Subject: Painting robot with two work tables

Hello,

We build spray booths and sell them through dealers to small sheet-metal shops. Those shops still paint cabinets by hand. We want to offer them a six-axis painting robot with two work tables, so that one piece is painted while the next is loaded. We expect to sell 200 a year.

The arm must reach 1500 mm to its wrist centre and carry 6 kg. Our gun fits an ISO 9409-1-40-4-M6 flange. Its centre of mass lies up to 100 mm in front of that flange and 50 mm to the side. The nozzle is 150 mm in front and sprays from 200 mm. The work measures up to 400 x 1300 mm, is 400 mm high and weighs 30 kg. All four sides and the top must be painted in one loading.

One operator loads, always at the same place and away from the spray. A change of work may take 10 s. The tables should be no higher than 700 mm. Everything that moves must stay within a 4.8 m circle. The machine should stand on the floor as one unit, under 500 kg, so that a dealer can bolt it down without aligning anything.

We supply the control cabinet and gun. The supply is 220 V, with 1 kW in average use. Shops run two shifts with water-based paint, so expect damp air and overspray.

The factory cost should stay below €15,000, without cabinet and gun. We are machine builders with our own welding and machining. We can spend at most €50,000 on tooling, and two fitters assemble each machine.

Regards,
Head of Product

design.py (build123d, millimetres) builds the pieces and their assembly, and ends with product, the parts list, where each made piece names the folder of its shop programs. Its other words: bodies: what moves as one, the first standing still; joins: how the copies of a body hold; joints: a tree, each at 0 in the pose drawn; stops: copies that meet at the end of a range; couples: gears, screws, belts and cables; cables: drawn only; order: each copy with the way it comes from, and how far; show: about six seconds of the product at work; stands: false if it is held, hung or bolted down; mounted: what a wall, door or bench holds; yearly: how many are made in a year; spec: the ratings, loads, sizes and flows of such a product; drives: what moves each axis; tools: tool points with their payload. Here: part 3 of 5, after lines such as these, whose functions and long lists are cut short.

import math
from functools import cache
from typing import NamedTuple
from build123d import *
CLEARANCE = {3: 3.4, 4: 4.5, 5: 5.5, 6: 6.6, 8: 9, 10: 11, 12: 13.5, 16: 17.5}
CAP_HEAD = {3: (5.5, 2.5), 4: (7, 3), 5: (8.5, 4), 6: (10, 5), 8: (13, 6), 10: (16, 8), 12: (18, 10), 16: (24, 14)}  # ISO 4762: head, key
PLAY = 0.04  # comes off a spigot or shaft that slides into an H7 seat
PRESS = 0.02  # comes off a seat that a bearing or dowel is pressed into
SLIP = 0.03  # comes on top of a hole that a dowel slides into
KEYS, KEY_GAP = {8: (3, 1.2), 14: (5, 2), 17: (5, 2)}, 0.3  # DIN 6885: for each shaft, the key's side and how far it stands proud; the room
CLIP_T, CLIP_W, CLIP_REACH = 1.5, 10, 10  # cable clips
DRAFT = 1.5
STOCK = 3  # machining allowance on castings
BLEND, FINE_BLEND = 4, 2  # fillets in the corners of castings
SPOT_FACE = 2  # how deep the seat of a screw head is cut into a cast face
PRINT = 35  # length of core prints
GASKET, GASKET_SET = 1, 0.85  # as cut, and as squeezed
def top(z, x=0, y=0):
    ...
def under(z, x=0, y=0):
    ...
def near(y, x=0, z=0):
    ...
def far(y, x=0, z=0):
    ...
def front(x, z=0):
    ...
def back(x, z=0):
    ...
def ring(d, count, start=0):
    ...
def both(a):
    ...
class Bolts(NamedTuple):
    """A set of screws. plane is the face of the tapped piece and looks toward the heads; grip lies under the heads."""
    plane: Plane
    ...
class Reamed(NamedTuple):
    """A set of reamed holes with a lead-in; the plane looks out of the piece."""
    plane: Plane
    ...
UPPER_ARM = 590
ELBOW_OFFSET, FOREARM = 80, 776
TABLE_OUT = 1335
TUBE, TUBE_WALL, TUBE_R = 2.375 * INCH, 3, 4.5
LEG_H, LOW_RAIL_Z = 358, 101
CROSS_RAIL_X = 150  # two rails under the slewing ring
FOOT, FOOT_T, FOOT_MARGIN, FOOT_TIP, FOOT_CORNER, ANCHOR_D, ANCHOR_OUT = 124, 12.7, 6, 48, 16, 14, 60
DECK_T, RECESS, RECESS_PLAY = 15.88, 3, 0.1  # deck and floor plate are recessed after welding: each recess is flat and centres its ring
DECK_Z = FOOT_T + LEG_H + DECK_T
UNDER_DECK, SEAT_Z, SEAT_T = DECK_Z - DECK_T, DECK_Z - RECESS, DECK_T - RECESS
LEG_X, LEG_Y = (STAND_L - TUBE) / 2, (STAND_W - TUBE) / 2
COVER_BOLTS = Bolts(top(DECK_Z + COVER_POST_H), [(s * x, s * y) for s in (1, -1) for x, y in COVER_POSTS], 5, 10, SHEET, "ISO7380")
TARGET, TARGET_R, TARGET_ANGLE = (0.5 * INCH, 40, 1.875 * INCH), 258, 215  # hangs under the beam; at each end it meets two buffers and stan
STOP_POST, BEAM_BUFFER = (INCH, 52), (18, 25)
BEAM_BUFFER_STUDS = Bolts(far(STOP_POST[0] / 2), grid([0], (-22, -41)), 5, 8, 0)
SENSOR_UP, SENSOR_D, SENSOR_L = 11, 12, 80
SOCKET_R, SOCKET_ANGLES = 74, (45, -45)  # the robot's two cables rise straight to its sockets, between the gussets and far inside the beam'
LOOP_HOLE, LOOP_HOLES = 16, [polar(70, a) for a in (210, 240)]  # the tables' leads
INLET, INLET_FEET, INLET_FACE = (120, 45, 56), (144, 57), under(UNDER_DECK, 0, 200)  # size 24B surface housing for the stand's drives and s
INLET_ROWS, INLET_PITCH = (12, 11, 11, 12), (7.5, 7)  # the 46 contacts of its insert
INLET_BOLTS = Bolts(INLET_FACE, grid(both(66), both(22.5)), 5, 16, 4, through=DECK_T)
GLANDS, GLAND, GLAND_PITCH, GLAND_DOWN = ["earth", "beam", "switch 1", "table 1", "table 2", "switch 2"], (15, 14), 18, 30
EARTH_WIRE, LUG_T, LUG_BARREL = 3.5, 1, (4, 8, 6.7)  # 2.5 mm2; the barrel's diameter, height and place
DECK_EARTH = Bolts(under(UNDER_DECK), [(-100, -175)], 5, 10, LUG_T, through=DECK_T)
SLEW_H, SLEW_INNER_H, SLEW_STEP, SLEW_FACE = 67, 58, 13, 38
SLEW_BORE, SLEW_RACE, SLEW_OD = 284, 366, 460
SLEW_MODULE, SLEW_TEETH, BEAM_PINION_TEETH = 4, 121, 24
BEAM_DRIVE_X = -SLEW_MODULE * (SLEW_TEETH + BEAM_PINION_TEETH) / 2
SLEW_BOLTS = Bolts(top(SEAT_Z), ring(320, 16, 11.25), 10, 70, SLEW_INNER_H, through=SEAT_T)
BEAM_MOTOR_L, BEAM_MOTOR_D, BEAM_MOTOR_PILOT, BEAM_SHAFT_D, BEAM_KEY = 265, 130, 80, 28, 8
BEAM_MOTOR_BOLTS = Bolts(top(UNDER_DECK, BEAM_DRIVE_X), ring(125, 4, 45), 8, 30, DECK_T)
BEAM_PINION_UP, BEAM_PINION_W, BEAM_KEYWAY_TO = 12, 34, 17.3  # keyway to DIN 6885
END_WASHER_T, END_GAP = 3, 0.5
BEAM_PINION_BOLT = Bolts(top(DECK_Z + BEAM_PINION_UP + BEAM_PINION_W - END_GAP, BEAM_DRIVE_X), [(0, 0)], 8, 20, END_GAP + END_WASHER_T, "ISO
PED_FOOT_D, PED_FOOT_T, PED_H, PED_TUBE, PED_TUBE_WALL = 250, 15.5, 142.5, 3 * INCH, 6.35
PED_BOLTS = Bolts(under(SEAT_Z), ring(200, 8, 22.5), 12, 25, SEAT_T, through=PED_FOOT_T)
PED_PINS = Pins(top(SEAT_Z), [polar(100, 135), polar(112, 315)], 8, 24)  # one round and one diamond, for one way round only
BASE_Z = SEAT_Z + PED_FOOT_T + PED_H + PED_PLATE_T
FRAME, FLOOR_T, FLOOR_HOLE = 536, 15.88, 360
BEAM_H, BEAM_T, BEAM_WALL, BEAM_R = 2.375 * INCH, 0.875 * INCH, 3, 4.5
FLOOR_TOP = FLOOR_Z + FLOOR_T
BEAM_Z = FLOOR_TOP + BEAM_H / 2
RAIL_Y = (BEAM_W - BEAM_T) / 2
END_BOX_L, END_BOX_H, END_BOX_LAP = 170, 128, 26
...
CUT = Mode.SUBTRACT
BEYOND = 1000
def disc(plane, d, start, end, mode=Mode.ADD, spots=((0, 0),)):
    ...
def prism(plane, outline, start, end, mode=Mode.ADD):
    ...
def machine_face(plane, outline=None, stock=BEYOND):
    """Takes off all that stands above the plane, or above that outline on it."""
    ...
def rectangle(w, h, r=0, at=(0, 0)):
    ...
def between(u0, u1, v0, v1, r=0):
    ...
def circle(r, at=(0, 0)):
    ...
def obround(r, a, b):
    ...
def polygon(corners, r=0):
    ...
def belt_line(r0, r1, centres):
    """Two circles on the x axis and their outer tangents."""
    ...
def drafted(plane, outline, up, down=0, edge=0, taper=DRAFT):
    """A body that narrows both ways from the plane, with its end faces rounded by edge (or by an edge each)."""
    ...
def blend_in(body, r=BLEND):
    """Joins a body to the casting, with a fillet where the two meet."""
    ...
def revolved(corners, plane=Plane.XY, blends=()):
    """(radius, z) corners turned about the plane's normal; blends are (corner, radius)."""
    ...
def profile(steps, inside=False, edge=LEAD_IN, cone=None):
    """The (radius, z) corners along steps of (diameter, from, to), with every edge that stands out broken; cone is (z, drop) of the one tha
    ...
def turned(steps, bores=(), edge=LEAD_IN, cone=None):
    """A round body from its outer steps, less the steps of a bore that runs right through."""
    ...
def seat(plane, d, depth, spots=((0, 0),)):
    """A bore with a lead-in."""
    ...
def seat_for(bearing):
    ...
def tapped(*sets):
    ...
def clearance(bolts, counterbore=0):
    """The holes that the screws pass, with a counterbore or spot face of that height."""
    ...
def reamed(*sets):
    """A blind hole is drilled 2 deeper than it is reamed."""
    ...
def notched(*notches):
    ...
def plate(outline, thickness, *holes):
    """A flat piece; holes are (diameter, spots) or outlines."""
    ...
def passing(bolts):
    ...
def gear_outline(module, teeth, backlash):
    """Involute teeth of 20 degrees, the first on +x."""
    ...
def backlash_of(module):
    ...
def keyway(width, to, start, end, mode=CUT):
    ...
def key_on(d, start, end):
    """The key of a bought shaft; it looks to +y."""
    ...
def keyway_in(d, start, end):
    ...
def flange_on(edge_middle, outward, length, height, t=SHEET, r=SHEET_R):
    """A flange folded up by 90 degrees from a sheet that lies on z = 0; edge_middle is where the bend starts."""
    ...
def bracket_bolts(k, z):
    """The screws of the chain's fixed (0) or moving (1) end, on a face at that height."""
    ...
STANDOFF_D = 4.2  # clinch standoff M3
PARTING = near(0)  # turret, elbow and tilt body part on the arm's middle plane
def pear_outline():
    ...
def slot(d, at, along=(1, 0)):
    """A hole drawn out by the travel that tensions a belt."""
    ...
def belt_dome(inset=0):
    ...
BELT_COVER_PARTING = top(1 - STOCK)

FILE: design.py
@cache
def belt_cover_skin():
    """Open side down; the mould parts under the flange."""
    with BuildPart() as cover:
        add(drafted(BELT_COVER_PARTING, pear_outline(), BELT_FLANGE_T + STOCK - 1, taper=2))
        dome = drafted(top(BELT_FLANGE_T - 1), belt_dome(), BELT_COVER_H - BELT_FLANGE_T + 1, edge=BELT_COVER_EDGE, taper=BELT_COVER_TAPER)
        rib = between(BELT_DOME_R - 14, BELT_RIB[1], -BELT_RIB[0] / 2, BELT_RIB[0] / 2, 4)
        ribs = [drafted(top(BELT_FLANGE_T - 1).rotated((0, 0, angle + 20)), rib, BELT_RIB[2], edge=1.5, taper=4) for angle in BELT_ANGLES[:-1]]
        blend_in([dome, *ribs], FINE_BLEND)
    return cover.part


@cache
def belt_cover_room():
    low = BELT_COVER_PARTING.origin.Z
    lean = (BELT_FLANGE_T - 1 - low) * math.tan(math.radians(BELT_COVER_TAPER))
    return drafted(BELT_COVER_PARTING, belt_dome(BELT_COVER_WALL - lean), BELT_COVER_H - BELT_COVER_WALL - low, PRINT / 2, (3, 0), BELT_COVER_TAPER)


BELT_COVER_BOLTS = BELT_BOLTS._replace(plane=Plane.XY, grip=BELT_FLANGE_T - SPOT_FACE)


def make_belt_cover():
    with BuildPart() as cover:
        add(belt_cover_skin())
        add(belt_cover_room(), mode=CUT)
        machine_face(under(0))
        clearance(BELT_COVER_BOLTS, 4)
    return cover.part


def key_outline(length, width, z=0):
    return obround(width / 2, (0, z - (length - width) / 2), (0, z + (length - width) / 2))


def keyseat_floor(d):
    side, proud = KEYS[d]
    return d / 2 + proud - side


def make_j3_shaft():
    """z = 0 is the shoulder behind the first bearing; the keyseats look to +y."""
    with BuildPart() as shaft:
        add(turned(J3_SHAFT, cone=J3_SHAFT_CONE))
        for d, length, z in J3_KEYS:
            prism(near(0), key_outline(length, KEYS[d][0] - PRESS, z), -d, -keyseat_floor(d), CUT)
        tapped(J3_PULLEY_BOLT, J3_INPUT_BOLT)
    return shaft.part


REAR_COVER_BOLTS = REAR_BOLTS._replace(plane=Plane.XY, grip=REAR_BOLTS.grip - GASKET_SET)


def make_rear_cover():
    with BuildPart() as cover:
        prism(Plane.XY, rectangle(*REAR_COVER[:2], REAR_COVER_R), 0, REAR_COVER[2])
        fillet(cover.faces().sort_by(Axis.Z)[-1].edges(), REAR_COVER_EDGE)
        prism(Plane.XY, rectangle(*REAR_POCKET[:2], 7), 0, REAR_POCKET[2], CUT)
        clearance(REAR_COVER_BOLTS, REAR_COVER[2])
    return cover.part


def make_rear_gasket():
    return plate(rectangle(*REAR_COVER[:2], REAR_COVER_R), GASKET, passing(REAR_BOLTS), rectangle(*REAR_POCKET[:2], 7))


NOSE_OUTLINE = (-CASE_HALF, CASE_HALF, CASE_BOTTOM - ELBOW_OFFSET - 1, CASE_TOP - ELBOW_OFFSET - 1, CASE_EDGE)
J4_SPIGOT_SEAT = (round(J4_GEAR.case[0][0]), 1 - J4_GEAR.case[0][1])
NOSE_PIN_HOLES = NOSE_PINS.holes(NOSE_LID_T).seen_from(NOSE_FACE)


def make_j4_housing():
    with BuildPart() as housing:
        prism(Plane.XY, between(*NOSE_OUTLINE), 0, NOSE_LID_T)
        disc(Plane.XY, NOSE_D, 0, NOSE_L)
        seat(top(NOSE_L), *J4_SPIGOT_SEAT)
        disc(Plane.XY, NOSE_POCKET[0], 0, NOSE_POCKET[1], CUT)
        disc(Plane.XY, NOSE_WAY, 0, NOSE_L, CUT)
        clearance(NOSE_BOLTS.seen_from(NOSE_FACE))
        reamed(NOSE_PIN_HOLES)
        notched(J4_NOTCH)
        tapped(J4_CASE_BOLTS.seen_from(NOSE_FACE), J4_POST_STUDS.seen_from(NOSE_FACE))
    return housing.part


BRACKET_TAPS = LEAD_BRACKET_BOLTS._replace(plane=Plane(LEAD_BRACKET_FACE.location * LEAD_BRACKET_BOLTS.plane.location))
J4_PLATE_TAPS = [bolts.seen_from(J4_PLATE_BOLTS.plane) for bolts in (J4_MOTOR_BOLTS, BRACKET_TAPS)]
J4_PLATE_CUTS = [circle(MID.pilot[0] / 2 + 0.2), *[slot(CLEARANCE[J4_PLATE_BOLTS.m] + 0.3, spot, (0, 1)) for spot in J4_PLATE_BOLTS.spots]]


def make_j4_motor_plate():
    with BuildPart() as piece:
        add(plate(rectangle(*J4_PLATE), J4_PLATE_T, *J4_PLATE_CUTS))
        tapped(*J4_PLATE_TAPS)
    return piece.part


LEAD_BRACKET_FLAT = (LEAD_BRACKET_T + LEAD_BRACKET_R, LEAD_BRACKET[0], *both(LEAD_BRACKET[1] / 2))
LEAD_BRACKET_FOLD = (LEAD_BRACKET_FLAT[0], 0), (-1, 0), LEAD_BRACKET[1], LEAD_BRACKET_FOOT


def make_lead_bracket():
    with BuildPart() as bracket:
        add(plate(between(*LEAD_BRACKET_FLAT), LEAD_BRACKET_T))
        add(flange_on(*LEAD_BRACKET_FOLD, LEAD_BRACKET_T, LEAD_BRACKET_R))
        clearance(LEAD_BRACKET_BOLTS)
        tapped(ELBOW_LEAD_BOLTS)
    return bracket.part


# ================================================================ forearm
FOREARM_HUB = ([(ARM_HUB_D, -ARM_HUB_RECESS[1], ARM_HUB_T)],
               [(ARM_HUB_RECESS[0], -ARM_HUB_RECESS[1], 0), (GUARD_COLLAR[0], 0, GUARD_COLLAR[1]), (GUARD_BORE + 2, GUARD_COLLAR[1], ARM_HUB_FLOOR),
                (FOREARM_SPIGOT[0], ARM_HUB_FLOOR, ARM_HUB_T)])
J4_PIN_SEAT, HUB_PIN_SEAT = J4_PIN.seats(ARM_HUB_FLOOR).seen_from(J4_OUT), TUBE_PIN.seats(TUBE_BOLTS.through).seen_from(J4_OUT)


def make_forearm_hub():
    with BuildPart() as hub:
        add(turned(*FOREARM_HUB))
        clearance(FOREARM_HUB_BOLTS.seen_from(J4_OUT))
        tapped(TUBE_BOLTS.seen_from(J4_OUT))
        reamed(J4_PIN_SEAT, HUB_PIN_SEAT)
        notched(FOREARM_NOTCH)
    return hub.part


GUARD_INSIDE = [(GUARD_BORE, GUARD[0][1], GUARD[-1][2])]


def make_guard_tube():
    return turned(GUARD, GUARD_INSIDE)


FOREARM_STEPS = [(FOREARM_SPIGOT[0] - PLAY, -FOREARM_SPIGOT[1], 0), (FOREARM_FLANGE[0], 0, FOREARM_FLANGE[1]), (FOREARM_D, FOREARM_FLANGE[1], FOREARM_L - FOREARM_FLANGE[1]),
                 (FOREARM_FLANGE[0], FOREARM_L - FOREARM_FLANGE[1], FOREARM_L), (FOREARM_SPIGOT[0] - PLAY, FOREARM_L, FOREARM_L + FOREARM_SPIGOT[1])]
FOREARM_INSIDE = [(FOREARM_BORE, -FOREARM_SPIGOT[1], FOREARM_L + FOREARM_SPIGOT[1])]
TUBE_PIN_HOLES = [TUBE_PIN.holes(FOREARM_FLANGE[1]).seen_from(TUBE_FACE), Reamed(top(FOREARM_L), TUBE_PIN.spots, TUBE_PIN.d + SLIP, FOREARM_FLANGE[1], True)]

def make_forearm_tube():
    with BuildPart() as tube:
        roots = [((FOREARM_D / 2, z), FOREARM_BLEND) for z in FOREARM_STEPS[2][1:]]
        add(revolved(profile(FOREARM_STEPS) + profile(FOREARM_INSIDE, True)[::-1], blends=roots))
        disc(Plane.XY, CLEARANCE[TUBE_BOLTS.m], 0, FOREARM_L, CUT, TUBE_BOLTS.spots)
        reamed(*TUBE_PIN_HOLES)
    return tube.part


# ================================================================ wrist
FORK_ENDS = (0, 0), (J5_BELT_CENTRES, 0)


def fork_slab(half, reach=FORK_R + 10):
    """All within half of the middle plane at the parting z = 0, with draft up and down."""
    return drafted(Plane.XY, between(-BEYOND, BEYOND, -half, half), reach, reach)


@cache
def wrist_skin():
    reach, tip = FORK_R + 10, NECK_X + STOCK
    with BuildPart() as fork:
        prism(PARTING, obround(FORK_R, *FORK_ENDS), -reach, reach)
        add(fork_slab(FORK_HALF + STOCK + 0.5), mode=Mode.INTERSECT)
        add(drafted(Plane.XY, between(-2 * FORK_R, FORK_ROOT, -FORK_GAP, FORK_GAP, 6), reach, reach, taper=-DRAFT), mode=CUT)
    with BuildPart() as bosses:
        disc(PARTING, 2 * FORK_R, -FORK_HALF, FORK_HALF)
        add(drafted(Plane.XY, rectangle(4 * FORK_R, 2 * FORK_BOSS_Y), reach, reach, taper=-DRAFT), mode=CUT)
    with BuildPart() as skin:
        add([fork.part, bosses.part])
        collar_r, collar_l = NECK_COLLAR
        blend_in(revolved([(0, J5_BELT_CENTRES), (NECK_R, J5_BELT_CENTRES), (NECK_R, NECK_X - collar_l - 5), (collar_r, NECK_X - collar_l), (collar_r, tip), (0, tip + 4)], back(0)))
    return skin.part


@cache
def wrist_room():
    """The J5 motor's room; the core's prints pass the neck and both windows."""
    x0, out = FORK_ROOT + FORK_WALL - 1, FORK_HALF + PRINT
    with BuildPart() as room:
        prism(PARTING, circle(FORK_R - FORK_WALL - 6, FORK_ENDS[1]), FORK_WALL + 4 - FORK_HALF, -J5_MOTOR_Y - 15)
        prism(Plane.XY, between(-BEYOND, x0 + 1.5, -BEYOND, BEYOND), -BEYOND, BEYOND, CUT)
        add(drafted(Plane.XY, between(x0, x0 + J5_WINDOW[0], -out, 0), J5_WINDOW[1] / 2, J5_WINDOW[1] / 2, 3))
        add(drafted(Plane.XY, between(x0, FAR_WINDOW_BACK, 0, out), J5_WINDOW[1] / 2 - 1, J5_WINDOW[1] / 2 - 1, 8))
        add(revolved([(0, J5_BELT_CENTRES), (NECK_BORE / 2, J5_BELT_CENTRES), (NECK_BORE / 2, NECK_X + PRINT), (0, NECK_X + PRINT + 4)], back(0)))
    return room.part


J5_SPIGOT = round(J5_GEAR.case[-1][0])


def make_wrist_housing():
    with BuildPart() as wrist:
        add(wrist_skin())
        add(wrist_room(), mode=CUT)
        for face in (near(-FORK_HALF), far(FORK_HALF), NECK_BOLTS.plane):
            machine_face(face)
        seat(NECK_BOLTS.plane, FOREARM_SPIGOT[0], FOREARM_SPIGOT[1] + 1)
        machine_face(J5_CASE_BOLTS.plane, circle(J5_RECESS / 2))
        seat(J5_CASE_BOLTS.plane, J5_SPIGOT, FORK_BOSS_Y)
        machine_face(J5_MOTOR_FACE, rectangle(*J5_POCKET, 7))
        machine_face(TRUNNION_BOLTS.plane, circle(TRUNNION_RECESS / 2))
        seat(TRUNNION_BOLTS.plane, TRUNNION_SEAT, FORK_BOSS_Y)
        reamed(NECK_PIN.seats())
        notched(FORK_NOTCH)
        tapped(NECK_BOLTS, J5_CASE_BOLTS, J5_PLATE_BOLTS, TRUNNION_BOLTS, WRIST_CLIP, WRIST_LEAD_BOLTS, *WRIST_COVER_BOLTS)
    return wrist.part


def make_wrist_cover():
    with BuildPart() as cover:
        prism(Plane.XY, obround(WRIST_DOME_R, *FORK_ENDS), 0, WRIST_COVER_H)
        fillet(cover.faces().sort_by(Axis.Z)[-1].edges(), WRIST_DOME_EDGE)
        add(plate(obround(FORK_R, *FORK_ENDS), WRIST_FLANGE_T, passing(WRIST_COVER_BOLTS[0])))
        prism(Plane.XY, obround(WRIST_POCKET[0], *FORK_ENDS), 0, WRIST_POCKET[1], CUT)
    return cover.part


def make_wrist_gasket():
    return plate(obround(FORK_R, *FORK_ENDS), GASKET, passing(WRIST_COVER_BOLTS[0]), obround(J5_RECESS / 2 + 1, *FORK_ENDS))


def make_j5_motor_plate():
    with BuildPart() as piece:
        add(plate(rectangle(*J5_PLATE, 6), J5_PLATE_T, circle(SMALL.pilot[0] / 2 + 0.2), *[slot(CLEARANCE[J5_PLATE_BOLTS.m] + 0.3, spot) for spot in J5_PLATE_BOLTS.spots]))
        tapped(J5_MOTOR_BOLTS.seen_from(J5_MOTOR_FACE))
    return piece.part


TRUNNION_INSIDE = [(TRUNNION_BORE, TRUNNION[0][1], TRUNNION[-1][2])]


def make_trunnion():
    with BuildPart() as trunnion:
        add(turned(TRUNNION, TRUNNION_INSIDE))
        clearance(TRUNNION_BOLTS.seen_from(TRUNNION_BOLTS.plane))
    return trunnion.part


def make_trunnion_bush():
    with BuildPart() as bush:
        add(turned(TRUNNION_BUSH, [(TRUNNION_BUSH_BORE, TRUNNION_BUSH[0][1], TRUNNION_BUSH[-1][2])]))
    return bush.part


J6_SPIGOT_SEAT = (round(J6_GEAR.case[0][0]), 2 - J6_GEAR.case[0][1])


@cache
def tilt_skin():
    tip, ring_r, ring_l = TILT_NOSE + STOCK, TILT_RING[0] / 2, TILT_RING[1]
    with BuildPart() as skin:
        add(revolved([(0, 0), (TILT_D / 2, 0), (TILT_D / 2, TILT_NOSE - ring_l - 3), (ring_r, TILT_NOSE - ring_l), (ring_r, tip), (0, tip + 3)], front(0)))
        for side in (near(-TILT_HALF - STOCK), far(TILT_HALF + STOCK)):
            add(drafted(side, circle(TILT_RELIEF / 2 - STOCK), 20, taper=-5), mode=CUT)
        blend_in(drafted(PARTING, circle(TILT_R), TILT_HALF + STOCK, TILT_HALF + STOCK))
    return skin.part


@cache
def tilt_room():
    r, half = TILT_ROOM
    with BuildPart() as room:
        add(drafted(PARTING, circle(r), half, half, 3))
        prism(front(0), rectangle(2 * half, 2 * half, 7), 0, TILT_NOSE - J6_SPIGOT_SEAT[1] + 1)
        prism(front(0), between(-TILT_GROOVE[1], 0, *both(TILT_GROOVE[0] / 2), 2), 0, TILT_NOSE - J6_SPIGOT_SEAT[1] + 1)
        add(revolved([(0, r), (J6_SPIGOT_SEAT[0] / 2 - STOCK, r + 12), (J6_SPIGOT_SEAT[0] / 2 - STOCK, TILT_NOSE + PRINT), (0, TILT_NOSE + PRINT + 3)], front(0)))
        add(drafted(far(0), circle(TILT_WAY / 2 - 1.5), TILT_HALF + PRINT))
    return room.part


def make_tilt_body():
    with BuildPart() as tilt:
        add(tilt_skin())
        add(tilt_room(), mode=CUT)
        machine_face(J6_FACE)
        for side in (near(-TILT_HALF), far(TILT_HALF)):
            machine_face(side, circle(TILT_RELIEF / 2))
        seat(J6_FACE, *J6_SPIGOT_SEAT)
        seat(far(TILT_HALF), *seat_for(BEARING_J5))
        disc(far(0), TILT_WAY, 0, TILT_HALF, CUT)
        seat(near(-TILT_HALF), round(J5_GEAR.output[1][0]), TILT_HALF)
        clearance(J5_OUT_BOLTS, 8)
        reamed(J5_PIN.seats())
        notched(TILT_NOTCH, J6_NOTCH)
        tapped(J6_CASE_BOLTS)
    return tilt.part


def make_tool_flange():
    with BuildPart() as flange:
        add(turned(TOOL_FLANGE))
        seat(top(TOOL_T), *TOOL_RECESS)
        clearance(TOOL_BOLTS.seen_from(J6_OUT))
        tapped(TOOL_HOLES)
        reamed(TOOL_PIN, J6_PIN.seats().seen_from(J6_OUT))
        notched(TOOL_NOTCH)
    return flange.part


# ================================================================ bought parts, drawn simply to their sizes
RUNNING = 0.2  # between the fixed and the turning part of a bought unit


def hexagon(across):
    with BuildSketch() as sketch:
        RegularPolygon(across / 2, 6, major_radius=False)
    return sketch.sketch


@cache
def make_screw(kind, m, length):
    r, tip = m / 2, min(0.12 * m, 0.6)
    head, key = CAP_HEAD.get(m, (0, 0))
    corners, high, key = {
        "ISO4762": ([(head / 2, 0), (head / 2, 0.9 * m), (head / 2 - 0.1 * m, m)], m, key),
        "ISO7380": ([(0.95 * m, 0), (0.95 * m, 0.08 * m), (0.75 * m, 0.35 * m), (0.38 * m, 0.55 * m)], 0.55 * m, 0.6 * m),
        "ISO7380-2": ([(1.18 * m, 0), (1.18 * m, 0.2 * m), (0.87 * m, 0.2 * m), (0.38 * m, 0.55 * m)], 0.55 * m, 0.6 * m),
        "ISO7045": ([(0.93 * m, 0), (0.93 * m, 0.36 * m), (0.53 * m, 0.8 * m)], 0.8 * m, 0.5 * m),
        "ISO10642": ([(1.12 * m, 0)], 0, 0.62 * m),
        "ISO4026": ([], 0, 0.5 * m)}[kind]
    neck = -0.62 * m if kind == "ISO10642" else 0
    with BuildPart() as screw:
        add(revolved([(0, -length), (r - tip, -length), (r, tip - length), (r, neck), *corners, (0, high)]))
        prism(Plane.XY, hexagon(key), high - 0.45 * m, high, CUT)
    return screw.part


def make_washer(d, bore):
    return plate(circle(d / 2), END_WASHER_T, circle(bore / 2))


def make_spacer(across, length, studs):
    """Hex spacer with a stud below and a tapped hole above."""
    with BuildPart() as spacer:
        prism(Plane.XY, hexagon(across), 0, length)
        disc(Plane.XY, studs.m, -studs.length, 0)
        disc(Plane.XY, studs.m, length - 12, length, CUT)
    return spacer.part


def make_standoff():
    return plate(circle(STANDOFF_D / 2), BOARD_POST, circle(BOARD_BOLTS.m / 2))


def make_buffer(size, studs):
    with BuildPart() as buffer:
        disc(Plane.XY, size[0], 0, size[1])
        fillet(buffer.faces().sort_by(Axis.Z)[-1].edges(), size[0] / 8)
        disc(Plane.XY, studs.m, -studs.length, 0)
    return buffer.part


def make_bearing_ring(bearing, outer):
    bore, d, width = bearing
    race = bore + 0.32 * (d - bore)
    return turned([(d if outer else race, 0, width)], [(race + RUNNING if outer else bore, 0, width)], 0.3)


def make_lip_seal(size):
    bore, d, width = size
    return revolved([(d / 2, 0), (d / 2, width), (bore / 2 + 0.5, width), (bore / 2 - 0.2, 1.5), (bore / 2 + 0.5, 0.5), (bore / 2 + 2, 0.5), (bore / 2 + 2, width - 1.5),
                     (d / 2 - 1.5, width - 1.5), (d / 2 - 1.5, 0)])


def make_grommet(wall, hole, lanes):
    """Split grommet that closes round each of its cables (diameter, place) and holds it; its groove takes a wall from z = 0 down."""
    with BuildPart() as grommet:
        add(turned([(hole + 3, -wall - 1.5, -wall), (hole, -wall, 0), (hole + 3, 0, 2)]))
        for d, at in lanes:
            disc(Plane.XY, d, -wall - 1.5, 2, CUT, [at])
    return grommet.part


def make_harness_grip(hole, lanes):
    """Rubber plug that holds each cable of the harness against pull and twist; it is drawn a little into its hole."""
    return plate(circle(round(hole * GRIP_OVERSIZE, 1) / 2), GRIP_T, *[(d, [at]) for d, at in lanes])


def make_earth_lug():
    d, high, out = LUG_BARREL
    with BuildPart() as lug:
        add(plate(belt_line(4.7, d / 2 + 0.1, out), LUG_T, circle(2.65)))
        disc(Plane.XY, d, 0, high, spots=[(out, 0)])
    return lug.part


def make_stop_sleeve():
    return plate(circle(STOP_SLEEVE[0] / 2), STOP_SLEEVE[1], circle(round(STOP_PIN_D / GRIP_OVERSIZE, 1) / 2))


def make_clip(d):
    """P-clip with a rubber lining; the cable runs along x."""
    middle = back(0, CLIP_T + d / 2)
    with BuildPart() as clip:
        add(plate(between(-CLIP_W / 2, CLIP_W / 2, -CLIP_W / 2, CLIP_REACH), CLIP_T, circle(CLEARANCE[4] / 2)))
        disc(middle, d + 2 * CLIP_T - 0.2, -CLIP_W / 2, CLIP_W / 2, spots=[(CLIP_REACH, 0)])
        disc(middle, d + 0.1, -CLIP_W / 2, CLIP_W / 2, CUT, [(CLIP_REACH, 0)])
    return clip.part


def make_dowel(d, length):
    return turned([(d, 0, length)])


def make_diamond_pin(d, length):
    """Its upper half is relieved along x, toward the round dowel."""
    with BuildPart() as pin:
        add(make_dowel(d, length))
        for side in (-1, 1):
            prism(Plane.XY, polygon([(0, 0.7 * d), (side * 0.35 * d, 0), (0, -0.7 * d), (side * d, -d), (side * d, d)]), length / 2, length, CUT)
    return pin.part


def make_key(d, length):
    side, _ = KEYS[d]
    with BuildPart() as key:
        prism(near(0), key_outline(length, side), -side, 0)
    return key.part


def make_plug(size, thread, angled=False):
    """Keyed hybrid plug for power, brake and encoder; an angled one sends its cable to +x."""
    with BuildPart() as plug:
        add(turned([(thread[0], -thread[2], 0), (size[0], 0, size[1])]))
        if angled:
            disc(back(0, size[1] / 2), size[1] - 3, 0, size[0])
    return plug.part


def make_lead_socket():
    """The hole of its tab is the origin, and the harness comes in from +x."""
    (width, high), half = LEAD_SECTION, LEAD_SOCKET_L / 2
    with BuildPart() as socket:
        add(plate(between(*both(LEAD_TAB[0] / 2), -LEAD_TAB[0] / 2, LEAD_REACH, 2), LEAD_TAB[1], passing(LEAD_BOLTS)))
        prism(back(-half, high / 2), rectangle(width, high, 1, (LEAD_REACH, 0)), 0, LEAD_SOCKET_L)
        prism(back(-half, high / 2), rectangle(width - 2, high - 2, 0, (LEAD_REACH, 0)), 0, half, CUT)
    return socket.part


def make_lead_plug():
    """As it sits in its socket."""
    (width, high), half = LEAD_SECTION, LEAD_SOCKET_L / 2
    with BuildPart() as plug:
        prism(back(-half, high / 2), rectangle(width, high, 1, (LEAD_REACH, 0)), -LEAD_PLUG_L, 0)
        prism(back(-half, high / 2), rectangle(width - 2.1, high - 2.1, 0, (LEAD_REACH, 0)), 0, half - 0.5)
        prism(top(high), between(-half - 8, -half + 4, LEAD_REACH - 2.5, LEAD_REACH + 2.5), 0, LEAD_LATCH)
    return plug.part


def make_flange_nut():
    across, high, d, t = FLANGE_NUT
    with BuildPart() as nut:
        disc(Plane.XY, d, 0, t)
        prism(Plane.XY, hexagon(across), t, high)
        disc(Plane.XY, MID_BOLTS.m, 0, high, CUT)
    return nut.part


GLAND_PLANES = {name: far(INLET[1] / 2, (k - (len(GLANDS) - 1) / 2) * GLAND_PITCH, GLAND_DOWN) for k, name in enumerate(GLANDS)}
INLET_CONTACTS = [((k - (count - 1) / 2) * INLET_PITCH[0], (row - (len(INLET_ROWS) - 1) / 2) * INLET_PITCH[1]) for row, count in enumerate(INLET_ROWS) for k in range(count)]


def make_inlet():
    length, width, high = INLET
    with BuildPart() as inlet:
        add(plate(rectangle(*INLET_FEET, 4), INLET_BOLTS.grip, passing(INLET_BOLTS)))
        prism(Plane.XY, rectangle(length, width, 5), 0, high)
        prism(Plane.XY, rectangle(length - 8, width - 8, 3), high - 14, high, CUT)
        disc(Plane.XY, 2.5, high - 14, high - 4, spots=INLET_CONTACTS)
        for plane in GLAND_PLANES.values():
            disc(plane, GLAND[0], 0, GLAND[1])
    return inlet.part


def make_socket(contacts):
    """contacts are (diameter, places)."""
    nose, high = SOCKET_NOSE
    with BuildPart() as socket:
        add(plate(rectangle(SOCKET_FLANGE, SOCKET_FLANGE, 5), SOCKET_FLANGE_T, (CLEARANCE[SOCKET_BOLTS.m], SOCKET_HOLES)))
        add(turned([(SOCKET_D, -SOCKET_BACK, 0), (nose, 0, high)]))
        disc(Plane.XY, SOCKET_D - 3, 6, high, CUT)
        for d, spots in contacts:
            disc(Plane.XY, d, 6, 16, spots=spots)
    return socket.part


POWER_CONTACTS = [(2.4, [(0, 0), *ring(13, 6)]), (1.6, ring(26, 12) + ring(37, 16))]  # the middle one is the earth
SIGNAL_CONTACTS = [(1.6, [(0, 0), *ring(13, 8), *ring(25, 15), *ring(37, 22)])]
EARTH_TERMINALS = {name: ((len(EARTH_WAYS) - 1) / 2 - k) * EARTH_PITCH for k, name in enumerate(EARTH_WAYS)}


def make_earth_bar():
    """The wires come in from +y, and their screws look to +z."""
    length, width, high = EARTH_BAR
    spots = [(u, 0) for u in EARTH_TERMINALS.values()]
    with BuildPart() as bar:
        add(plate(rectangle(length, width), high, passing(EARTH_BAR_BOLTS)))
        disc(far(width / 2, z=high / 2), 5, 1.5 - width, 0, CUT, spots)
        disc(Plane.XY, 6, high, high + 4, spots=spots)
    return bar.part


def make_chain_bracket():
    """The chain runs along x; its tab points outward."""
    with BuildPart() as bracket:
        add(plate(between(-BRACKET / 2, BRACKET / 2, 0, CHAIN / 2 + BRACKET_TAB), BRACKET_BOLTS.grip, passing(BRACKET_BOLTS)))
        Box(BRACKET, CHAIN, CHAIN, align=STANDING)
        prism(back(0, CHAIN / 2), rectangle(CHAIN - 8, CHAIN - 4, 2), -BRACKET, BRACKET, CUT)
    return bracket.part


def make_brush():
    high = TABLE_Z - SPINDLE_Z
    return turned([(BRUSH_STUD.m, -BRUSH_STUD.length, 0), (BRUSH_D, 0, high - 6), (8, high - 6, high)])


def make_sensor():
    return turned([(8, -SENSOR_L - 6, -SENSOR_L), (SENSOR_D, -SENSOR_L, 0)])


def make_sensor_nut():
    return plate(hexagon(18), 6, circle(SENSOR_D / 2))


def rotor_of(servo):
    """Steps of the shaft inside the case: encoder hub, brake disc, magnets."""
    s, length, d = servo.square, servo.length, servo.shaft[0]
    return [(d, -0.9 * length, -0.76 * length), (0.55 * s, -0.76 * length, -0.73 * length), (d, -0.73 * length, -0.58 * length),
            (0.45 * s, -0.58 * length, -0.12 * length), (BIG_SHOULDER[0] if servo == BIG else d, -0.12 * length, 0)]


def room_for(steps):
    for d, start, end in steps:
        disc(Plane.XY, d + 2 * RUNNING, start - RUNNING, end + RUNNING, CUT)


def socket_of(servo):
    return back(BIG_BODY / 2 + BIG_SOCKET_H if servo == BIG else servo.square / 2, -servo.socket)


def fluted(square, reach, pcd, notch):
    """A servo's section, with room for the screw heads at its corners."""
    with BuildSketch() as sketch:
        Rectangle(square, square)
        Circle(reach, mode=Mode.INTERSECT)
        if notch:
            with Locations(*ring(pcd, 4, 45)):
                Circle(notch, mode=CUT)
    return sketch.sketch


def make_servo_case(servo):
    s, corners = servo.square, ring(servo.pcd, 4, 45)
    flange, m = {BIG: (BIG_FLANGE_T, J1_MOTOR_BOLTS.m), MID: (MID_FLANGE_T, MID_BOLTS.m), SMALL: (SMALL_FLANGE_T, J5_MOTOR_BOLTS.m)}[servo]
    with BuildPart() as case:
        prism(Plane.XY, fluted(s, 0.66 * s, 0, 0), -flange, 0)
        disc(Plane.XY, servo.pilot[0] - PLAY, 0, servo.pilot[1])
        if servo == BIG:
            cap = BIG_CAP[1] - servo.length
            prism(Plane.XY, fluted(BIG_BODY, 0.6 * s, servo.pcd, 10), cap, -flange)
            add(revolved([(0, -servo.length), (BIG_CAP[0] / 2, -servo.length), (BIG_CAP[0] / 2, cap - 14), (BIG_CAP[0] / 2 + 3, cap - 14), (BIG_CAP[0] / 2 + 3, cap), (0, cap)],
                         blends=[((BIG_CAP[0] / 2, -servo.length), 4)]))
            for side in (far(BIG_BODY / 2, z=(cap - flange) / 2), front(-BIG_BODY / 2, (cap - flange) / 2)):
                prism(side, rectangle(*BIG_PANEL[:3]), 0, BIG_PANEL[3])
            for side in (far(BIG_BODY / 2, z=cap + 32), front(-BIG_BODY / 2, cap + 32)):
                prism(side, rectangle(34, 38, 4), 0, 3)
                disc(side, 22, 3, 6)
            prism(socket_of(servo), rectangle(32, 32, 3), -BIG_SOCKET_H, 0)
            disc(socket_of(servo), BIG_PLUG_THREAD[0], -BIG_PLUG_THREAD[2] - 1, 0, CUT)
        else:
            prism(Plane.XY, fluted(s, 0.66 * s, servo.pcd, 0.1 * s + 0.5), -servo.length, -flange)
            disc(socket_of(servo), LEAD_BUSH[0], 0, LEAD_BUSH[1])
        disc(Plane.XY, CLEARANCE[m], -flange, 0, CUT, corners)
        room_for(rotor_of(servo) + [(rotor_of(servo)[-1][0], 0, servo.pilot[1])])
    return case.part


def make_servo_shaft(servo):
    """The big one has its key toward +x, the others toward +y; the big and the small one have a tapped end."""
    d, length = servo.shaft
    with BuildPart() as shaft:
        if servo == BIG:
            add(turned(rotor_of(servo)[:-1] + [(BIG_SHOULDER[0], rotor_of(servo)[-1][1], BIG_SHOULDER[1]), (d - 0.02, BIG_SHOULDER[1], length)]))
            keyway(BIG_KEY - 0.02, J1_KEYWAY_TO - 0.3, BIG_SHOULDER[1] + 4, length - 3, Mode.ADD)
            disc(Plane.XY, J1_PINION_BOLT.m, length - 16, length, CUT)
        else:
            add(turned(rotor_of(servo)[:-1] + [(d - 0.02, rotor_of(servo)[-1][1], length)]))
            key_on(d, length - PULLEY_W, length - 1)
        if servo == SMALL:
            disc(Plane.XY, J6_INPUT_BOLT.m, length - J6_INPUT_BOLT.tap_depth, length, CUT)
    return shaft.part


def bearing_pocket(bearing, z):
    bore, d, width = bearing
    disc(Plane.XY, d, z, z + width, CUT)
    disc(Plane.XY, (bore + d) / 2, z - 2, z + width + 1.5, CUT)


def make_reducer_case(gear, face, bolts, counterbore=0):
    with BuildPart() as case:
        add(turned(gear.case))
        room_for(gear.output + gear.input)
        clearance(bolts.seen_from(face), counterbore)
        if gear == J5_GEAR:
            bearing_pocket(*J5_INPUT_BEARINGS[0])
        if gear == J6_GEAR:
            seat(J6_MOTOR_TAPS.plane, SMALL.pilot[0], SMALL.pilot[1] + 0.5)
            disc(Plane.XY, SMALL.shaft[0] + 4, gear.case[0][1], gear.input[0][1], CUT)
            tapped(J6_MOTOR_TAPS)
    return case.part

def make_reducer_output(gear, taps, pin, bore=0):
    with BuildPart() as output:
        add(turned(gear.output))
        room_for(gear.input)
        if bore:
            disc(Plane.XY, bore, gear.output[0][1], gear.output[-1][2], CUT)
        if gear == J1_GEAR:
            seat(under(gear.output[0][1]), J1_LOWER_BEARING[1], J1_LOWER_Z + J1_LOWER_BEARING[2] - gear.output[0][1])
        if gear == J5_GEAR:
            bearing_pocket(*J5_INPUT_BEARINGS[1])
        if gear == J6_GEAR:
            seat(top(gear.output[0][2]), round(TOOL_FLANGE[0][0]), -TOOL_FLANGE[0][1])
        tapped(taps)
        pin_hole = pin.holes() if gear in (J1_GEAR, J4_GEAR, J5_GEAR, J6_GEAR) else pin.seats()
        reamed(pin_hole._replace(plane=top(gear.output[0][2])))
    return output.part


J6_MOTOR_TAPS = J6_MOTOR_BOLTS.seen_from(J6_FACE)
J1_OUT_TAPS = CARRIER_BOLTS.seen_from(under(TURRET_Z - BASE_Z))
J2_OUT_TAPS = J2_ARM_BOLTS.seen_from(far(RING_FAR))
J3_OUT_TAPS = J3_ARM_BOLTS.seen_from(far(BARREL_FAR, z=UPPER_ARM))
J4_OUT_TAPS = FOREARM_HUB_BOLTS.seen_from(J4_FACE)
J5_OUT_TAPS = J5_OUT_BOLTS.seen_from(J5_FACE)
J6_OUT_TAPS = TOOL_BOLTS.seen_from(J6_FACE)._replace(through=TOOL_BOLTS.length - TOOL_BOLTS.grip + 2)


def make_reducer_input(gear):
    start, end = gear.input[0][1], gear.input[-1][2]
    with BuildPart() as part:
        add(turned(gear.input, cone=(start, 1.3) if gear == J2_GEAR else None))
        if gear == J1_GEAR:
            prism(Plane.XY, gear_outline(J1_MODULE, J1_TEETH, backlash_of(J1_MODULE)), gear.input[1][2] - J1_FACE, gear.input[1][2])
            disc(Plane.XY, J1_BORE, start, end, CUT)
        elif gear == J2_GEAR:
            seat(under(start), BIG.shaft[0], J2_SHAFT_IN)
            keyway(BIG_KEY, J1_KEYWAY_TO, start, start + J2_SHAFT_IN)
            clearance(J2_INPUT_BOLT.seen_from(J2_FACE))
        elif gear == J3_GEAR:
            seat(under(start), round(J3_SHAFT[-1][0]), 30)
            keyway_in(round(J3_SHAFT[-1][0]), start, start + 30)
            disc(Plane.XY, CLEARANCE[J3_INPUT_BOLT.m], start, end, CUT)
        elif gear == J4_GEAR:
            disc(Plane.XY, J4_BORE, start, end, CUT)
            tapped(J4_PULLEY_BOLTS)
        elif gear == J5_GEAR:
            key_on(round(gear.input[0][0]), start + 0.5, gear.input[0][2] - 1)
            tapped(J5_PULLEY_BOLT)
        else:
            seat(under(start), SMALL.shaft[0], J6_SHAFT_IN)
            keyway_in(SMALL.shaft[0], start, start + J6_SHAFT_IN)
            clearance(J6_INPUT_BOLT.seen_from(J6_FACE))
    return part.part


class Pulley(NamedTuple):
    """It has one flange; those of a belt lie on opposite sides, so that it slides on. A motor's pulley has a set screw over its key;
    a driven one has a web, which is screwed to its shaft's end."""
    teeth: int
    pitch: float
    width: float
    bore: float
    screw: tuple = ()
    web: Bolts = None

    @property
    def radius(self):
        return self.teeth * self.pitch / 2 / math.pi - 0.12 * self.pitch


PULLEYS = {
    "J3 shaft": Pulley(J3_PULLEYS[0], J3_BELT_PITCH, PULLEY_W, BEARING_J3[0], web=J3_PULLEY_BOLT),
    "J3 motor": Pulley(J3_PULLEYS[1], J3_BELT_PITCH, PULLEY_W, MID.shaft[0], (5, 6)),
    "J4 shaft": Pulley(J4_PULLEYS[0], FINE_BELT_PITCH, PULLEY_W, round(J4_GEAR.input[0][0]), web=J4_PULLEY_BOLTS),
    "J4 motor": Pulley(J4_PULLEYS[1], FINE_BELT_PITCH, PULLEY_W, MID.shaft[0], (4, 5)),
    "J5 shaft": Pulley(J5_PULLEY, FINE_BELT_PITCH, J5_PULLEY_W, round(J5_GEAR.input[0][0]), web=J5_PULLEY_BOLT),
    "J5 motor": Pulley(J5_PULLEY, FINE_BELT_PITCH, J5_PULLEY_W, SMALL.shaft[0], (4, 5))}


def make_pulley(name):
    p = PULLEYS[name]
    flange, floor = p.width - PULLEY_FLANGE if name == "J4 shaft" else 0, PULLEY_WEB if p.web else 0
    with BuildPart() as pulley:
        with BuildSketch():
            Circle(p.radius)
            with Locations(*ring(2 * p.radius - 0.2 * p.pitch, p.teeth)):
                Circle(0.3 * p.pitch, mode=CUT)
        extrude(amount=p.width)
        disc(Plane.XY, 2 * p.radius + 4, flange, flange + PULLEY_FLANGE)
        seat(top(p.width), p.bore, p.width - floor)
        if p.bore in KEYS:
            keyway_in(p.bore, floor, p.width)
        else:
            disc(Plane.XY, J4_BORE, 0, floor, CUT)
        if p.web:
            clearance(p.web._replace(plane=under(floor)), floor)
        else:
            disc(far(0, z=p.width / 2), p.screw[0], 0, p.radius + 1, CUT)
    return pulley.part


def make_belt(axis, centres):
    """Drawn without its teeth; the driven pulley is at the origin."""
    a, b = PULLEYS[axis + " shaft"], PULLEYS[axis + " motor"]
    back_t = 0.35 * a.pitch
    with BuildPart() as belt:
        prism(Plane.XY, belt_line(a.radius + back_t, b.radius + back_t, centres), PULLEY_FLANGE + 0.5, a.width - PULLEY_FLANGE - 0.5)
        prism(Plane.XY, belt_line(a.radius, b.radius, centres), 0, a.width, CUT)
    return belt.part


def make_slew_inner():
    with BuildPart() as inner:
        add(turned([(SLEW_RACE, 0, SLEW_INNER_H)], [(SLEW_BORE, 0, SLEW_INNER_H)], 1))
        disc(Plane.XY, SLEW_RACE + 12, SLEW_H / 2 - 4, SLEW_H / 2 + 8)
        disc(Plane.XY, SLEW_BORE, 0, SLEW_H, CUT)
        clearance(SLEW_BOLTS.seen_from(SLEW_BOLTS.plane))
    return inner.part


SLEW_TAPS = FLOOR_BOLTS.seen_from(SLEW_BOLTS.plane)


def make_slew_outer():
    with BuildPart() as outer:
        prism(Plane.XY, gear_outline(SLEW_MODULE, SLEW_TEETH, backlash_of(SLEW_MODULE)), SLEW_STEP, SLEW_STEP + SLEW_FACE)
        disc(Plane.XY, SLEW_OD, SLEW_STEP, SLEW_H)
        room_for([(SLEW_RACE, 0, SLEW_H), (SLEW_RACE + 12, SLEW_H / 2 - 4, SLEW_H / 2 + 8)])
        tapped(SLEW_TAPS)
    return outer.part


BEAM_MOTOR_FACE = BEAM_MOTOR_BOLTS.plane
BEAM_MOTOR_TAPS = BEAM_MOTOR_BOLTS.seen_from(BEAM_MOTOR_FACE)
BEAM_SHAFT_SHOULDER = DECK_T + BEAM_PINION_UP
BEAM_SHAFT = [(48, -50, -20), (35, -20, BEAM_SHAFT_SHOULDER), (BEAM_SHAFT_D - 0.02, BEAM_SHAFT_SHOULDER, BEAM_SHAFT_SHOULDER + BEAM_PINION_W - END_GAP)]
TERMINAL_BOX, GLAND_L = far(BEAM_MOTOR_D / 2 + 25, z=-130), 20


def make_beam_motor_case():
    r, low, pilot = BEAM_MOTOR_D / 2, -BEAM_MOTOR_L, (BEAM_MOTOR_PILOT - PLAY) / 2
    with BuildPart() as case:
        add(revolved([(0, low), (r - 3, low), (r - 3, low + 26), (r, low + 28), (r, low + 44), (r - 11, low + 44), (r - 11, -96), (r, -96), (r, -84), (r - 6, -84), (r - 6, -22),
                      (r + 10, -22), (r + 10, 0), (pilot, 0), (pilot, 5), (0, 5)], blends=[((r - 3, low), 12)]))
        with Locations(top(low + 44)), PolarLocations(r - 7, 28):
            Box(12, 3, BEAM_MOTOR_L - 44 - 96, align=STANDING)
        prism(TERMINAL_BOX, rectangle(70, 64, 6), -45, 0)
        disc(TERMINAL_BOX, 20, 0, GLAND_L)
        room_for(BEAM_SHAFT)
        tapped(BEAM_MOTOR_TAPS)
    return case.part


def make_beam_motor_shaft():
    _, start, end = BEAM_SHAFT[-1]
    with BuildPart() as shaft:
        add(turned(BEAM_SHAFT))
        keyway(BEAM_KEY - 0.02, BEAM_KEYWAY_TO - 0.3, start + 2, end - 2, Mode.ADD)
        disc(Plane.XY, BEAM_PINION_BOLT.m, end - 22, end, CUT)
    return shaft.part


TABLE_DRIVE_OUTPUT = [(HUB_RECESS[0] - PLAY, 6, TABLE_DRIVE_OUT)]
TABLE_DRIVE_TAPS = HUB_BOLTS._replace(plane=top(TABLE_DRIVE_OUT))
GEARHEAD_L = 55
TABLE_SOCKET = far(MID.square / 2 + PLUG_SOCKET[1], z=-GEARHEAD_L - MID.socket)


def make_table_drive_case():
    with BuildPart() as case:
        add(turned([(TABLE_DRIVE_PILOT, -GEARHEAD_L, 0), (118, 0, TABLE_DRIVE_BOLTS.grip), (TABLE_DRIVE_PILOT, TABLE_DRIVE_BOLTS.grip, 23)]))
        prism(Plane.XY, fluted(MID.square, 0.66 * MID.square, MID.pcd, 6.5), -GEARHEAD_L - MID.length, -GEARHEAD_L)
        disc(TABLE_SOCKET, PLUG_SOCKET[0], -PLUG_SOCKET[1], 0)
        disc(TABLE_SOCKET, PLUG_THREAD[0], -PLUG_THREAD[2] - 1, 0, CUT)
        room_for(TABLE_DRIVE_OUTPUT)
        clearance(TABLE_DRIVE_BOLTS)
    return case.part


def make_table_drive_output():
    with BuildPart() as output:
        add(turned(TABLE_DRIVE_OUTPUT))
        tapped(TABLE_DRIVE_TAPS)
        reamed(HUB_DOWEL.holes()._replace(plane=TABLE_DRIVE_TAPS.plane))
    return output.part


def make_workpiece():
    with BuildPart() as workpiece:
        Box(*WORKPIECE, align=STANDING)
    return workpiece.part


# ================================================================ where the pieces go
def on(link, plane, *moves):
    place = link * plane.location
    for move in moves:
        place = place * move
    return place


def up(z):
    return Pos(0, 0, z)


def places(link, bolts, height=0):
    return [on(link, bolts.plane, Pos(u, v, height)) for u, v in bolts.spots]


STATIONS = [Pos(side * TABLE_OUT, 0, 0) for side in (1, -1)]
CORNERS = [(LEG_X, LEG_Y), (-LEG_X, LEG_Y), (-LEG_X, -LEG_Y), (LEG_X, -LEG_Y)]
RAIL_LEVELS = (LOW_RAIL_Z, FOOT_T + LEG_H - TUBE / 2)
SHORT_RAILS = [(x, z) for z in RAIL_LEVELS for x in both(LEG_X)] + [(x, RAIL_LEVELS[1]) for x in both(CROSS_RAIL_X)]
ACROSS = Rot(0, 0, 90)
PED_Z = SEAT_Z + PED_FOOT_T
FRAME_ENDS = [Rot(0, turn, 0) * Pos((FRAME - BEAM_T) / 2, 0, 0) * Rot(0, 0, -90) for turn in (0, 180)]  # both leads run in the far rails
TARGET_ENDS = [Rot(0, 0, TARGET_ANGLE + turn) * Pos(TARGET_R, 0, 0) for turn in (0, 180)]
STOP_POSTS = [end * side * Pos(0, -(TARGET[1] + STOP_POST[0]) / 2 - BEAM_BUFFER[1], DECK_Z) for end, side in zip(TARGET_ENDS, SIDES)]
BEAM_BUFFERS = [place for post in STOP_POSTS for place in places(post, BEAM_BUFFER_STUDS)]
BRACKETS = [bracket_bolts(k, FLOOR_TOP).plane.location for k in (0, 1)]
CLIPS = [place * side for place, side in zip(places(WORLD, BEAM_CLIPS), SIDES)]
LOOP_GRIPS = [Pos(x, y, PED_Z - GRIP_T) for x, y in LOOP_HOLES] + [on(up(BEAM_Z) * end, far(-BEAM_T / 2, -RAIL_Y)) for end in FRAME_ENDS]
LOCATORS = [(BASE_PINS, BASE), (PED_PINS, WORLD)]
ROUND_PINS = [places(link, pins, -pins.length / 2)[0] for pins, link in LOCATORS]
DIAMOND_PINS = [places(link, pins, -pins.length / 2)[1] * Rot(0, 0, math.degrees(math.atan2(v1 - v0, u1 - u0))) for pins, link in LOCATORS for (u0, v0), (u1, v1) in [pins.spots]]
BEAM_PINION = Pos(BEAM_DRIVE_X, 0, DECK_Z + BEAM_PINION_UP)
LID_PLACE = on(BASE, LID_FACE, up(GASKET_SET))
SOCKET_PLATE = BASE * up(SOCKET_PLATE_Z)
SOCKET_SPACERS = [on(SOCKET_PLATE * Rot(0, 0, angle), under(-SOCKET_PLATE_T, SOCKET_R)) for angle in SOCKET_ANGLES]
BASE_SOCKETS = [spacer * up(SOCKET_SPACER_H) for spacer in SOCKET_SPACERS]
BASE_GRIP, EARTH_BAR_PLACE = on(SOCKET_PLATE, STAY_GRIP), on(SOCKET_PLATE, EARTH_BAR_BOLTS.plane)
TRAY_PLACE = BASE * Pos(TRAY_X, 0, TRAY_Z)
CLINCHED = TRAY_PLACE * Rot(0, 0, -90)  # the standoffs are pressed in from below
J1_UNIT = on(TURRET, under(0))
J1_TURN = Rot(0, 0, -J1_MOTOR_ANGLE)  # brings a tooth of the centre gear, and the motor's key, onto the line of centres
J1_MOTOR = on(TURRET, under(MOTOR_PAD_Z, *J1_MOTOR_AT))
J2_UNIT = on(TURRET, J2_FACE)
J2_MOTOR = on(TURRET, Plane(J2_MOTOR_BOLTS.plane.origin, (0, 0, -1), (0, 1, 0)))
J3_UNIT = on(ELBOW, J3_FACE)
J3_SHAFT_PLACE = on(ELBOW, J3_SHAFT_FACE)
J3_MOTOR = on(ELBOW, J3_MOTOR_FACE)
J4_UNIT = on(ELBOW, J4_FACE)
J4_MOTOR = on(ELBOW, J4_MOTOR_FACE)
J4_TURN = Rot(0, 0, 90)  # turns the motor's lead downward, and the set screw to the side, where a key reaches it
J5_UNIT = on(WRIST, J5_FACE)
J5_MOTOR = on(WRIST, J5_MOTOR_FACE)
J6_UNIT = on(TILT, J6_FACE)
J6_MOTOR = on(TILT, J6_MOTOR_FACE)
PULLEY_PLACES = {
    "J3 shaft": J3_SHAFT_PLACE * up(J3_SHAFT[0][1] - PULLEY_WEB),
    "J3 motor": J3_MOTOR * up(MID.shaft[1] - PULLEY_W),
    "J4 shaft": J4_UNIT * J4_TURN * up(J4_GEAR.input[0][1] - PULLEY_WEB),
    "J4 motor": J4_MOTOR * J4_TURN * up(MID.shaft[1] - PULLEY_W - 0.2),
    "J5 shaft": J5_UNIT * up(J5_GEAR.input[0][1] - PULLEY_WEB),
    "J5 motor": J5_MOTOR * up(SMALL.shaft[1] - J5_PULLEY_W)}
SET_SCREWS = {name: on(PULLEY_PLACES[name], far(p.bore / 2 + KEYS[p.bore][1] + p.screw[1], z=p.width / 2)) for name, p in PULLEYS.items() if p.screw}
J3_KEY_PLACES = [J3_SHAFT_PLACE * Pos(0, keyseat_floor(d), z) for d, _, z in J3_KEYS]
SOCKETS = {name: on(motor, socket_of(servo)) for name, motor, servo in (
    ("J1", J1_MOTOR, BIG), ("J2", J2_MOTOR, BIG), ("J3", J3_MOTOR, MID), ("J4", J4_MOTOR * J4_TURN, MID), ("J5", J5_MOTOR, SMALL), ("J6", J6_MOTOR, SMALL))}
BIG_PLUGS = [SOCKETS["J1"] * Rot(0, 0, 180), SOCKETS["J2"] * Rot(0, 0, 180)]
TABLE_DRIVES = [station * up(SPINDLE_Z) * Rot(0, 0, turn) for station, turn in zip(STATIONS, (45, -45))]  # each plug points into a corner of its box
PLUGS = [on(drive, TABLE_SOCKET) for drive in TABLE_DRIVES]
LEAD_BRACKET_PLACE = on(ELBOW, LEAD_BRACKET_FACE)
CONNECTORS = dict(zip(("J3", "J4", "J5", "J6"), places(LEAD_BRACKET_PLACE, ELBOW_LEAD_BOLTS) + places(WRIST, WRIST_LEAD_BOLTS)))
J3_NUTS = [place * Rot(180, 0, 0) for place in places(ELBOW, J3_MOTOR_BOLTS, -MID_FLANGE_T)]
EARTH_LUGS = places(WORLD, DECK_EARTH) + places(ARM, ARM_EARTH) + places(LID_PLACE, LID_EARTH)
J1_STOP = on(BASE, STOP_BOLTS.plane)
RAIL_HOLE_X = TABLE_OUT + END_BOX_L / 2 - RAIL_HOLE_BACK
BEAM_GROMMETS = [on(WORLD, under(FLOOR_TOP, side * RAIL_HOLE_X, RAIL_Y)) for side in (1, -1)]
CAP_GROMMETS = [on(ARM, bolts.plane, up(bolts.grip)) for bolts in (SHOULDER_CAP_BOLTS, ELBOW_CAP_BOLTS)]
ARM_BUFFERS = [place for studs in ARM_BUFFER_STUDS for place in places(ARM, studs)]

# Each set of screws: its pattern, and for each time that it is used, where the pattern stands and the body that it moves with.
SCREWS = {
    "Inlet screw": (INLET_BOLTS, [(WORLD, "stand")]),
    "Deck earth screw": (DECK_EARTH, [(WORLD, "stand")]),
    "Gearmotor screw": (BEAM_MOTOR_BOLTS, [(WORLD, "stand")]),
    "Beam pinion screw": (BEAM_PINION_BOLT, [(WORLD, "beam pinion")]),
    "Slewing ring screw": (SLEW_BOLTS, [(WORLD, "stand")]),
    "Deck cover screw": (COVER_BOLTS, [(WORLD, "stand")]),
    "Floor plate screw": (FLOOR_BOLTS, [(WORLD, "beam")]),
    "Pedestal screw": (PED_BOLTS, [(WORLD, "stand")]),
    "Chain bracket screw": (BRACKET_BOLTS, list(zip(BRACKETS, ("stand", "beam")))),
    "Beam clip screw": (BEAM_CLIPS, [(WORLD, "beam")]),
    "Table drive screw": (TABLE_DRIVE_BOLTS, [(station * up(SPINDLE_Z), "beam") for station in STATIONS]),
    "End box screw": (END_BOX_BOLTS, [(station * side, "beam") for station in STATIONS for side in SIDES]),
    "Table hub screw": (HUB_BOLTS, [(station * up(SPINDLE_Z + TABLE_DRIVE_OUT), f"table {k}") for k, station in enumerate(STATIONS, 1)]),
    "Table screw": (TABLE_BOLTS, [(station * up(TABLE_Z), f"table {k}") for k, station in enumerate(STATIONS, 1)]),
    "Base screw": (BASE_BOLTS, [(BASE, "stand")]),
    "J1 carrier screw": (CARRIER_BOLTS, [(BASE, "stand")]),
    "Base lid screw": (LID_BOLTS, [(BASE, "stand")]),
    "Socket screw": (SOCKET_BOLTS, [(SOCKET_PLATE, "stand")]),
    "Stay screw": (STAY_BOLTS, [(SOCKET_PLATE, "stand")]),
    "Earth bar screw": (EARTH_BAR_BOLTS, [(SOCKET_PLATE, "stand")]),

    "Socket plate screw": (SOCKET_PLATE_BOLTS, [(BASE, "stand")]),
    "Lid earth screw": (LID_EARTH, [(LID_PLACE, "stand")]),
    "Tray screw": (TRAY_BOLTS, [(TRAY_PLACE, "stand")]),
    "Board screw": (BOARD_BOLTS, [(CLINCHED, "stand")]),
    "Stop block screw": (STOP_BOLTS, [(BASE, "stand")]),
    "Grease plug": (GREASE_PLUG, [(TURRET, "turret")]),
    "J1 outlet plug": (J1_OUTLET, [(BASE, "stand")]),
    "J2 inlet plug": (J2_INLET, [(ARM, "upper arm")]),
    "J2 outlet plug": (J2_OUTLET, [(TURRET, "turret")]),
    "J3 inlet plug": (J3_INLET, [(ARM, "upper arm")]),
    "J3 outlet plug": (J3_OUTLET, [(ELBOW, "elbow")]),
    "J1 case screw": (J1_CASE_BOLTS, [(TURRET, "turret")]),
    "J1 motor screw": (J1_MOTOR_BOLTS, [(TURRET, "turret")]),
    "J1 pinion screw": (J1_PINION_BOLT, [(TURRET, "J1 rotor")]),
    "J2 motor screw": (J2_MOTOR_BOLTS, [(TURRET, "turret")]),
    "J2 input screw": (J2_INPUT_BOLT, [(TURRET, "J2 rotor")]),
    "J2 case screw": (J2_CASE_BOLTS, [(TURRET, "turret")]),
    "J2 arm screw": (J2_ARM_BOLTS, [(ARM, "upper arm")]),
    "J3 arm screw": (J3_ARM_BOLTS, [(ARM, "upper arm")]),
    "Hub plug": (HUB_PLUGS, [(ARM, "upper arm")]),
    "Arm earth screw": (ARM_EARTH, [(ARM, "upper arm")]),
    "Shoulder cap screw": (SHOULDER_CAP_BOLTS, [(ARM, "upper arm")]),
    "Elbow cap screw": (ELBOW_CAP_BOLTS, [(ARM, "upper arm")]),
    "Window screw": (WINDOW_BOLTS, [(ARM, "upper arm")]),
    "J3 case screw": (J3_CASE_BOLTS, [(ELBOW, "elbow")]),
    "J3 motor screw": (J3_MOTOR_BOLTS, [(ELBOW, "elbow")]),
    "J3 bearing screw": (J3_BEARING_BOLTS, [(ELBOW, "elbow")]),
    "Elbow clip screw": (ELBOW_CLIP, [(ELBOW, "elbow")]),
    "J3 pulley screw": (J3_PULLEY_BOLT, [(J3_SHAFT_PLACE, "J3 input")]),
    "J3 input screw": (J3_INPUT_BOLT, [(J3_SHAFT_PLACE, "J3 input")]),
    "Entry plate screw": (ENTRY_BOLTS, [(ELBOW, "elbow")]),
    "Belt plate screw": (PLATE_BOLTS, [(ELBOW, "elbow")]),
    "Belt cover screw": (BELT_BOLTS, [(ELBOW, "elbow")]),
    "Rear cover screw": (REAR_BOLTS, [(ELBOW, "elbow")]),
    "J4 housing screw": (NOSE_BOLTS, [(ELBOW, "elbow")]),
    "J4 case screw": (J4_CASE_BOLTS, [(ELBOW, "elbow")]),
    "J4 plate screw": (J4_PLATE_BOLTS, [(ELBOW, "elbow")]),
    "J4 motor screw": (J4_MOTOR_BOLTS, [(ELBOW, "elbow")]),
    "Lead bracket screw": (LEAD_BRACKET_BOLTS, [(LEAD_BRACKET_PLACE, "elbow")]),
    "Elbow socket screw": (ELBOW_LEAD_BOLTS, [(LEAD_BRACKET_PLACE, "elbow")]),
    "J4 pulley screw": (J4_PULLEY_BOLTS, [(J4_UNIT * J4_TURN, "J4 input")]),
    "Forearm hub screw": (FOREARM_HUB_BOLTS, [(ELBOW, "forearm")]),
    "Forearm screw": (TUBE_BOLTS, [(ELBOW, "forearm")]),
    "Wrist screw": (NECK_BOLTS, [(WRIST, "forearm")]),
    "J5 case screw": (J5_CASE_BOLTS, [(WRIST, "forearm")]),
    "J5 plate screw": (J5_PLATE_BOLTS, [(WRIST, "forearm")]),
    "J5 motor screw": (J5_MOTOR_BOLTS, [(WRIST, "forearm")]),
    "J5 pulley screw": (J5_PULLEY_BOLT, [(J5_UNIT, "J5 input")]),
    "Wrist clip screw": (WRIST_CLIP, [(WRIST, "forearm")]),
    "Wrist socket screw": (WRIST_LEAD_BOLTS, [(WRIST, "forearm")]),
    "Trunnion screw": (TRUNNION_BOLTS, [(WRIST, "forearm")]),
    "Near cover screw": (WRIST_COVER_BOLTS[0], [(WRIST, "forearm")]),
    "Far cover screw": (WRIST_COVER_BOLTS[1], [(WRIST, "forearm")]),
    "J5 output screw": (J5_OUT_BOLTS, [(TILT, "tilt")]),
    "J6 case screw": (J6_CASE_BOLTS, [(TILT, "tilt")]),
    "J6 motor screw": (J6_MOTOR_BOLTS, [(TILT, "tilt")]),
    "J6 input screw": (J6_INPUT_BOLT, [(TILT, "J6 rotor")]),
    "Tool flange screw": (TOOL_BOLTS, [(TILT, "flange")])}
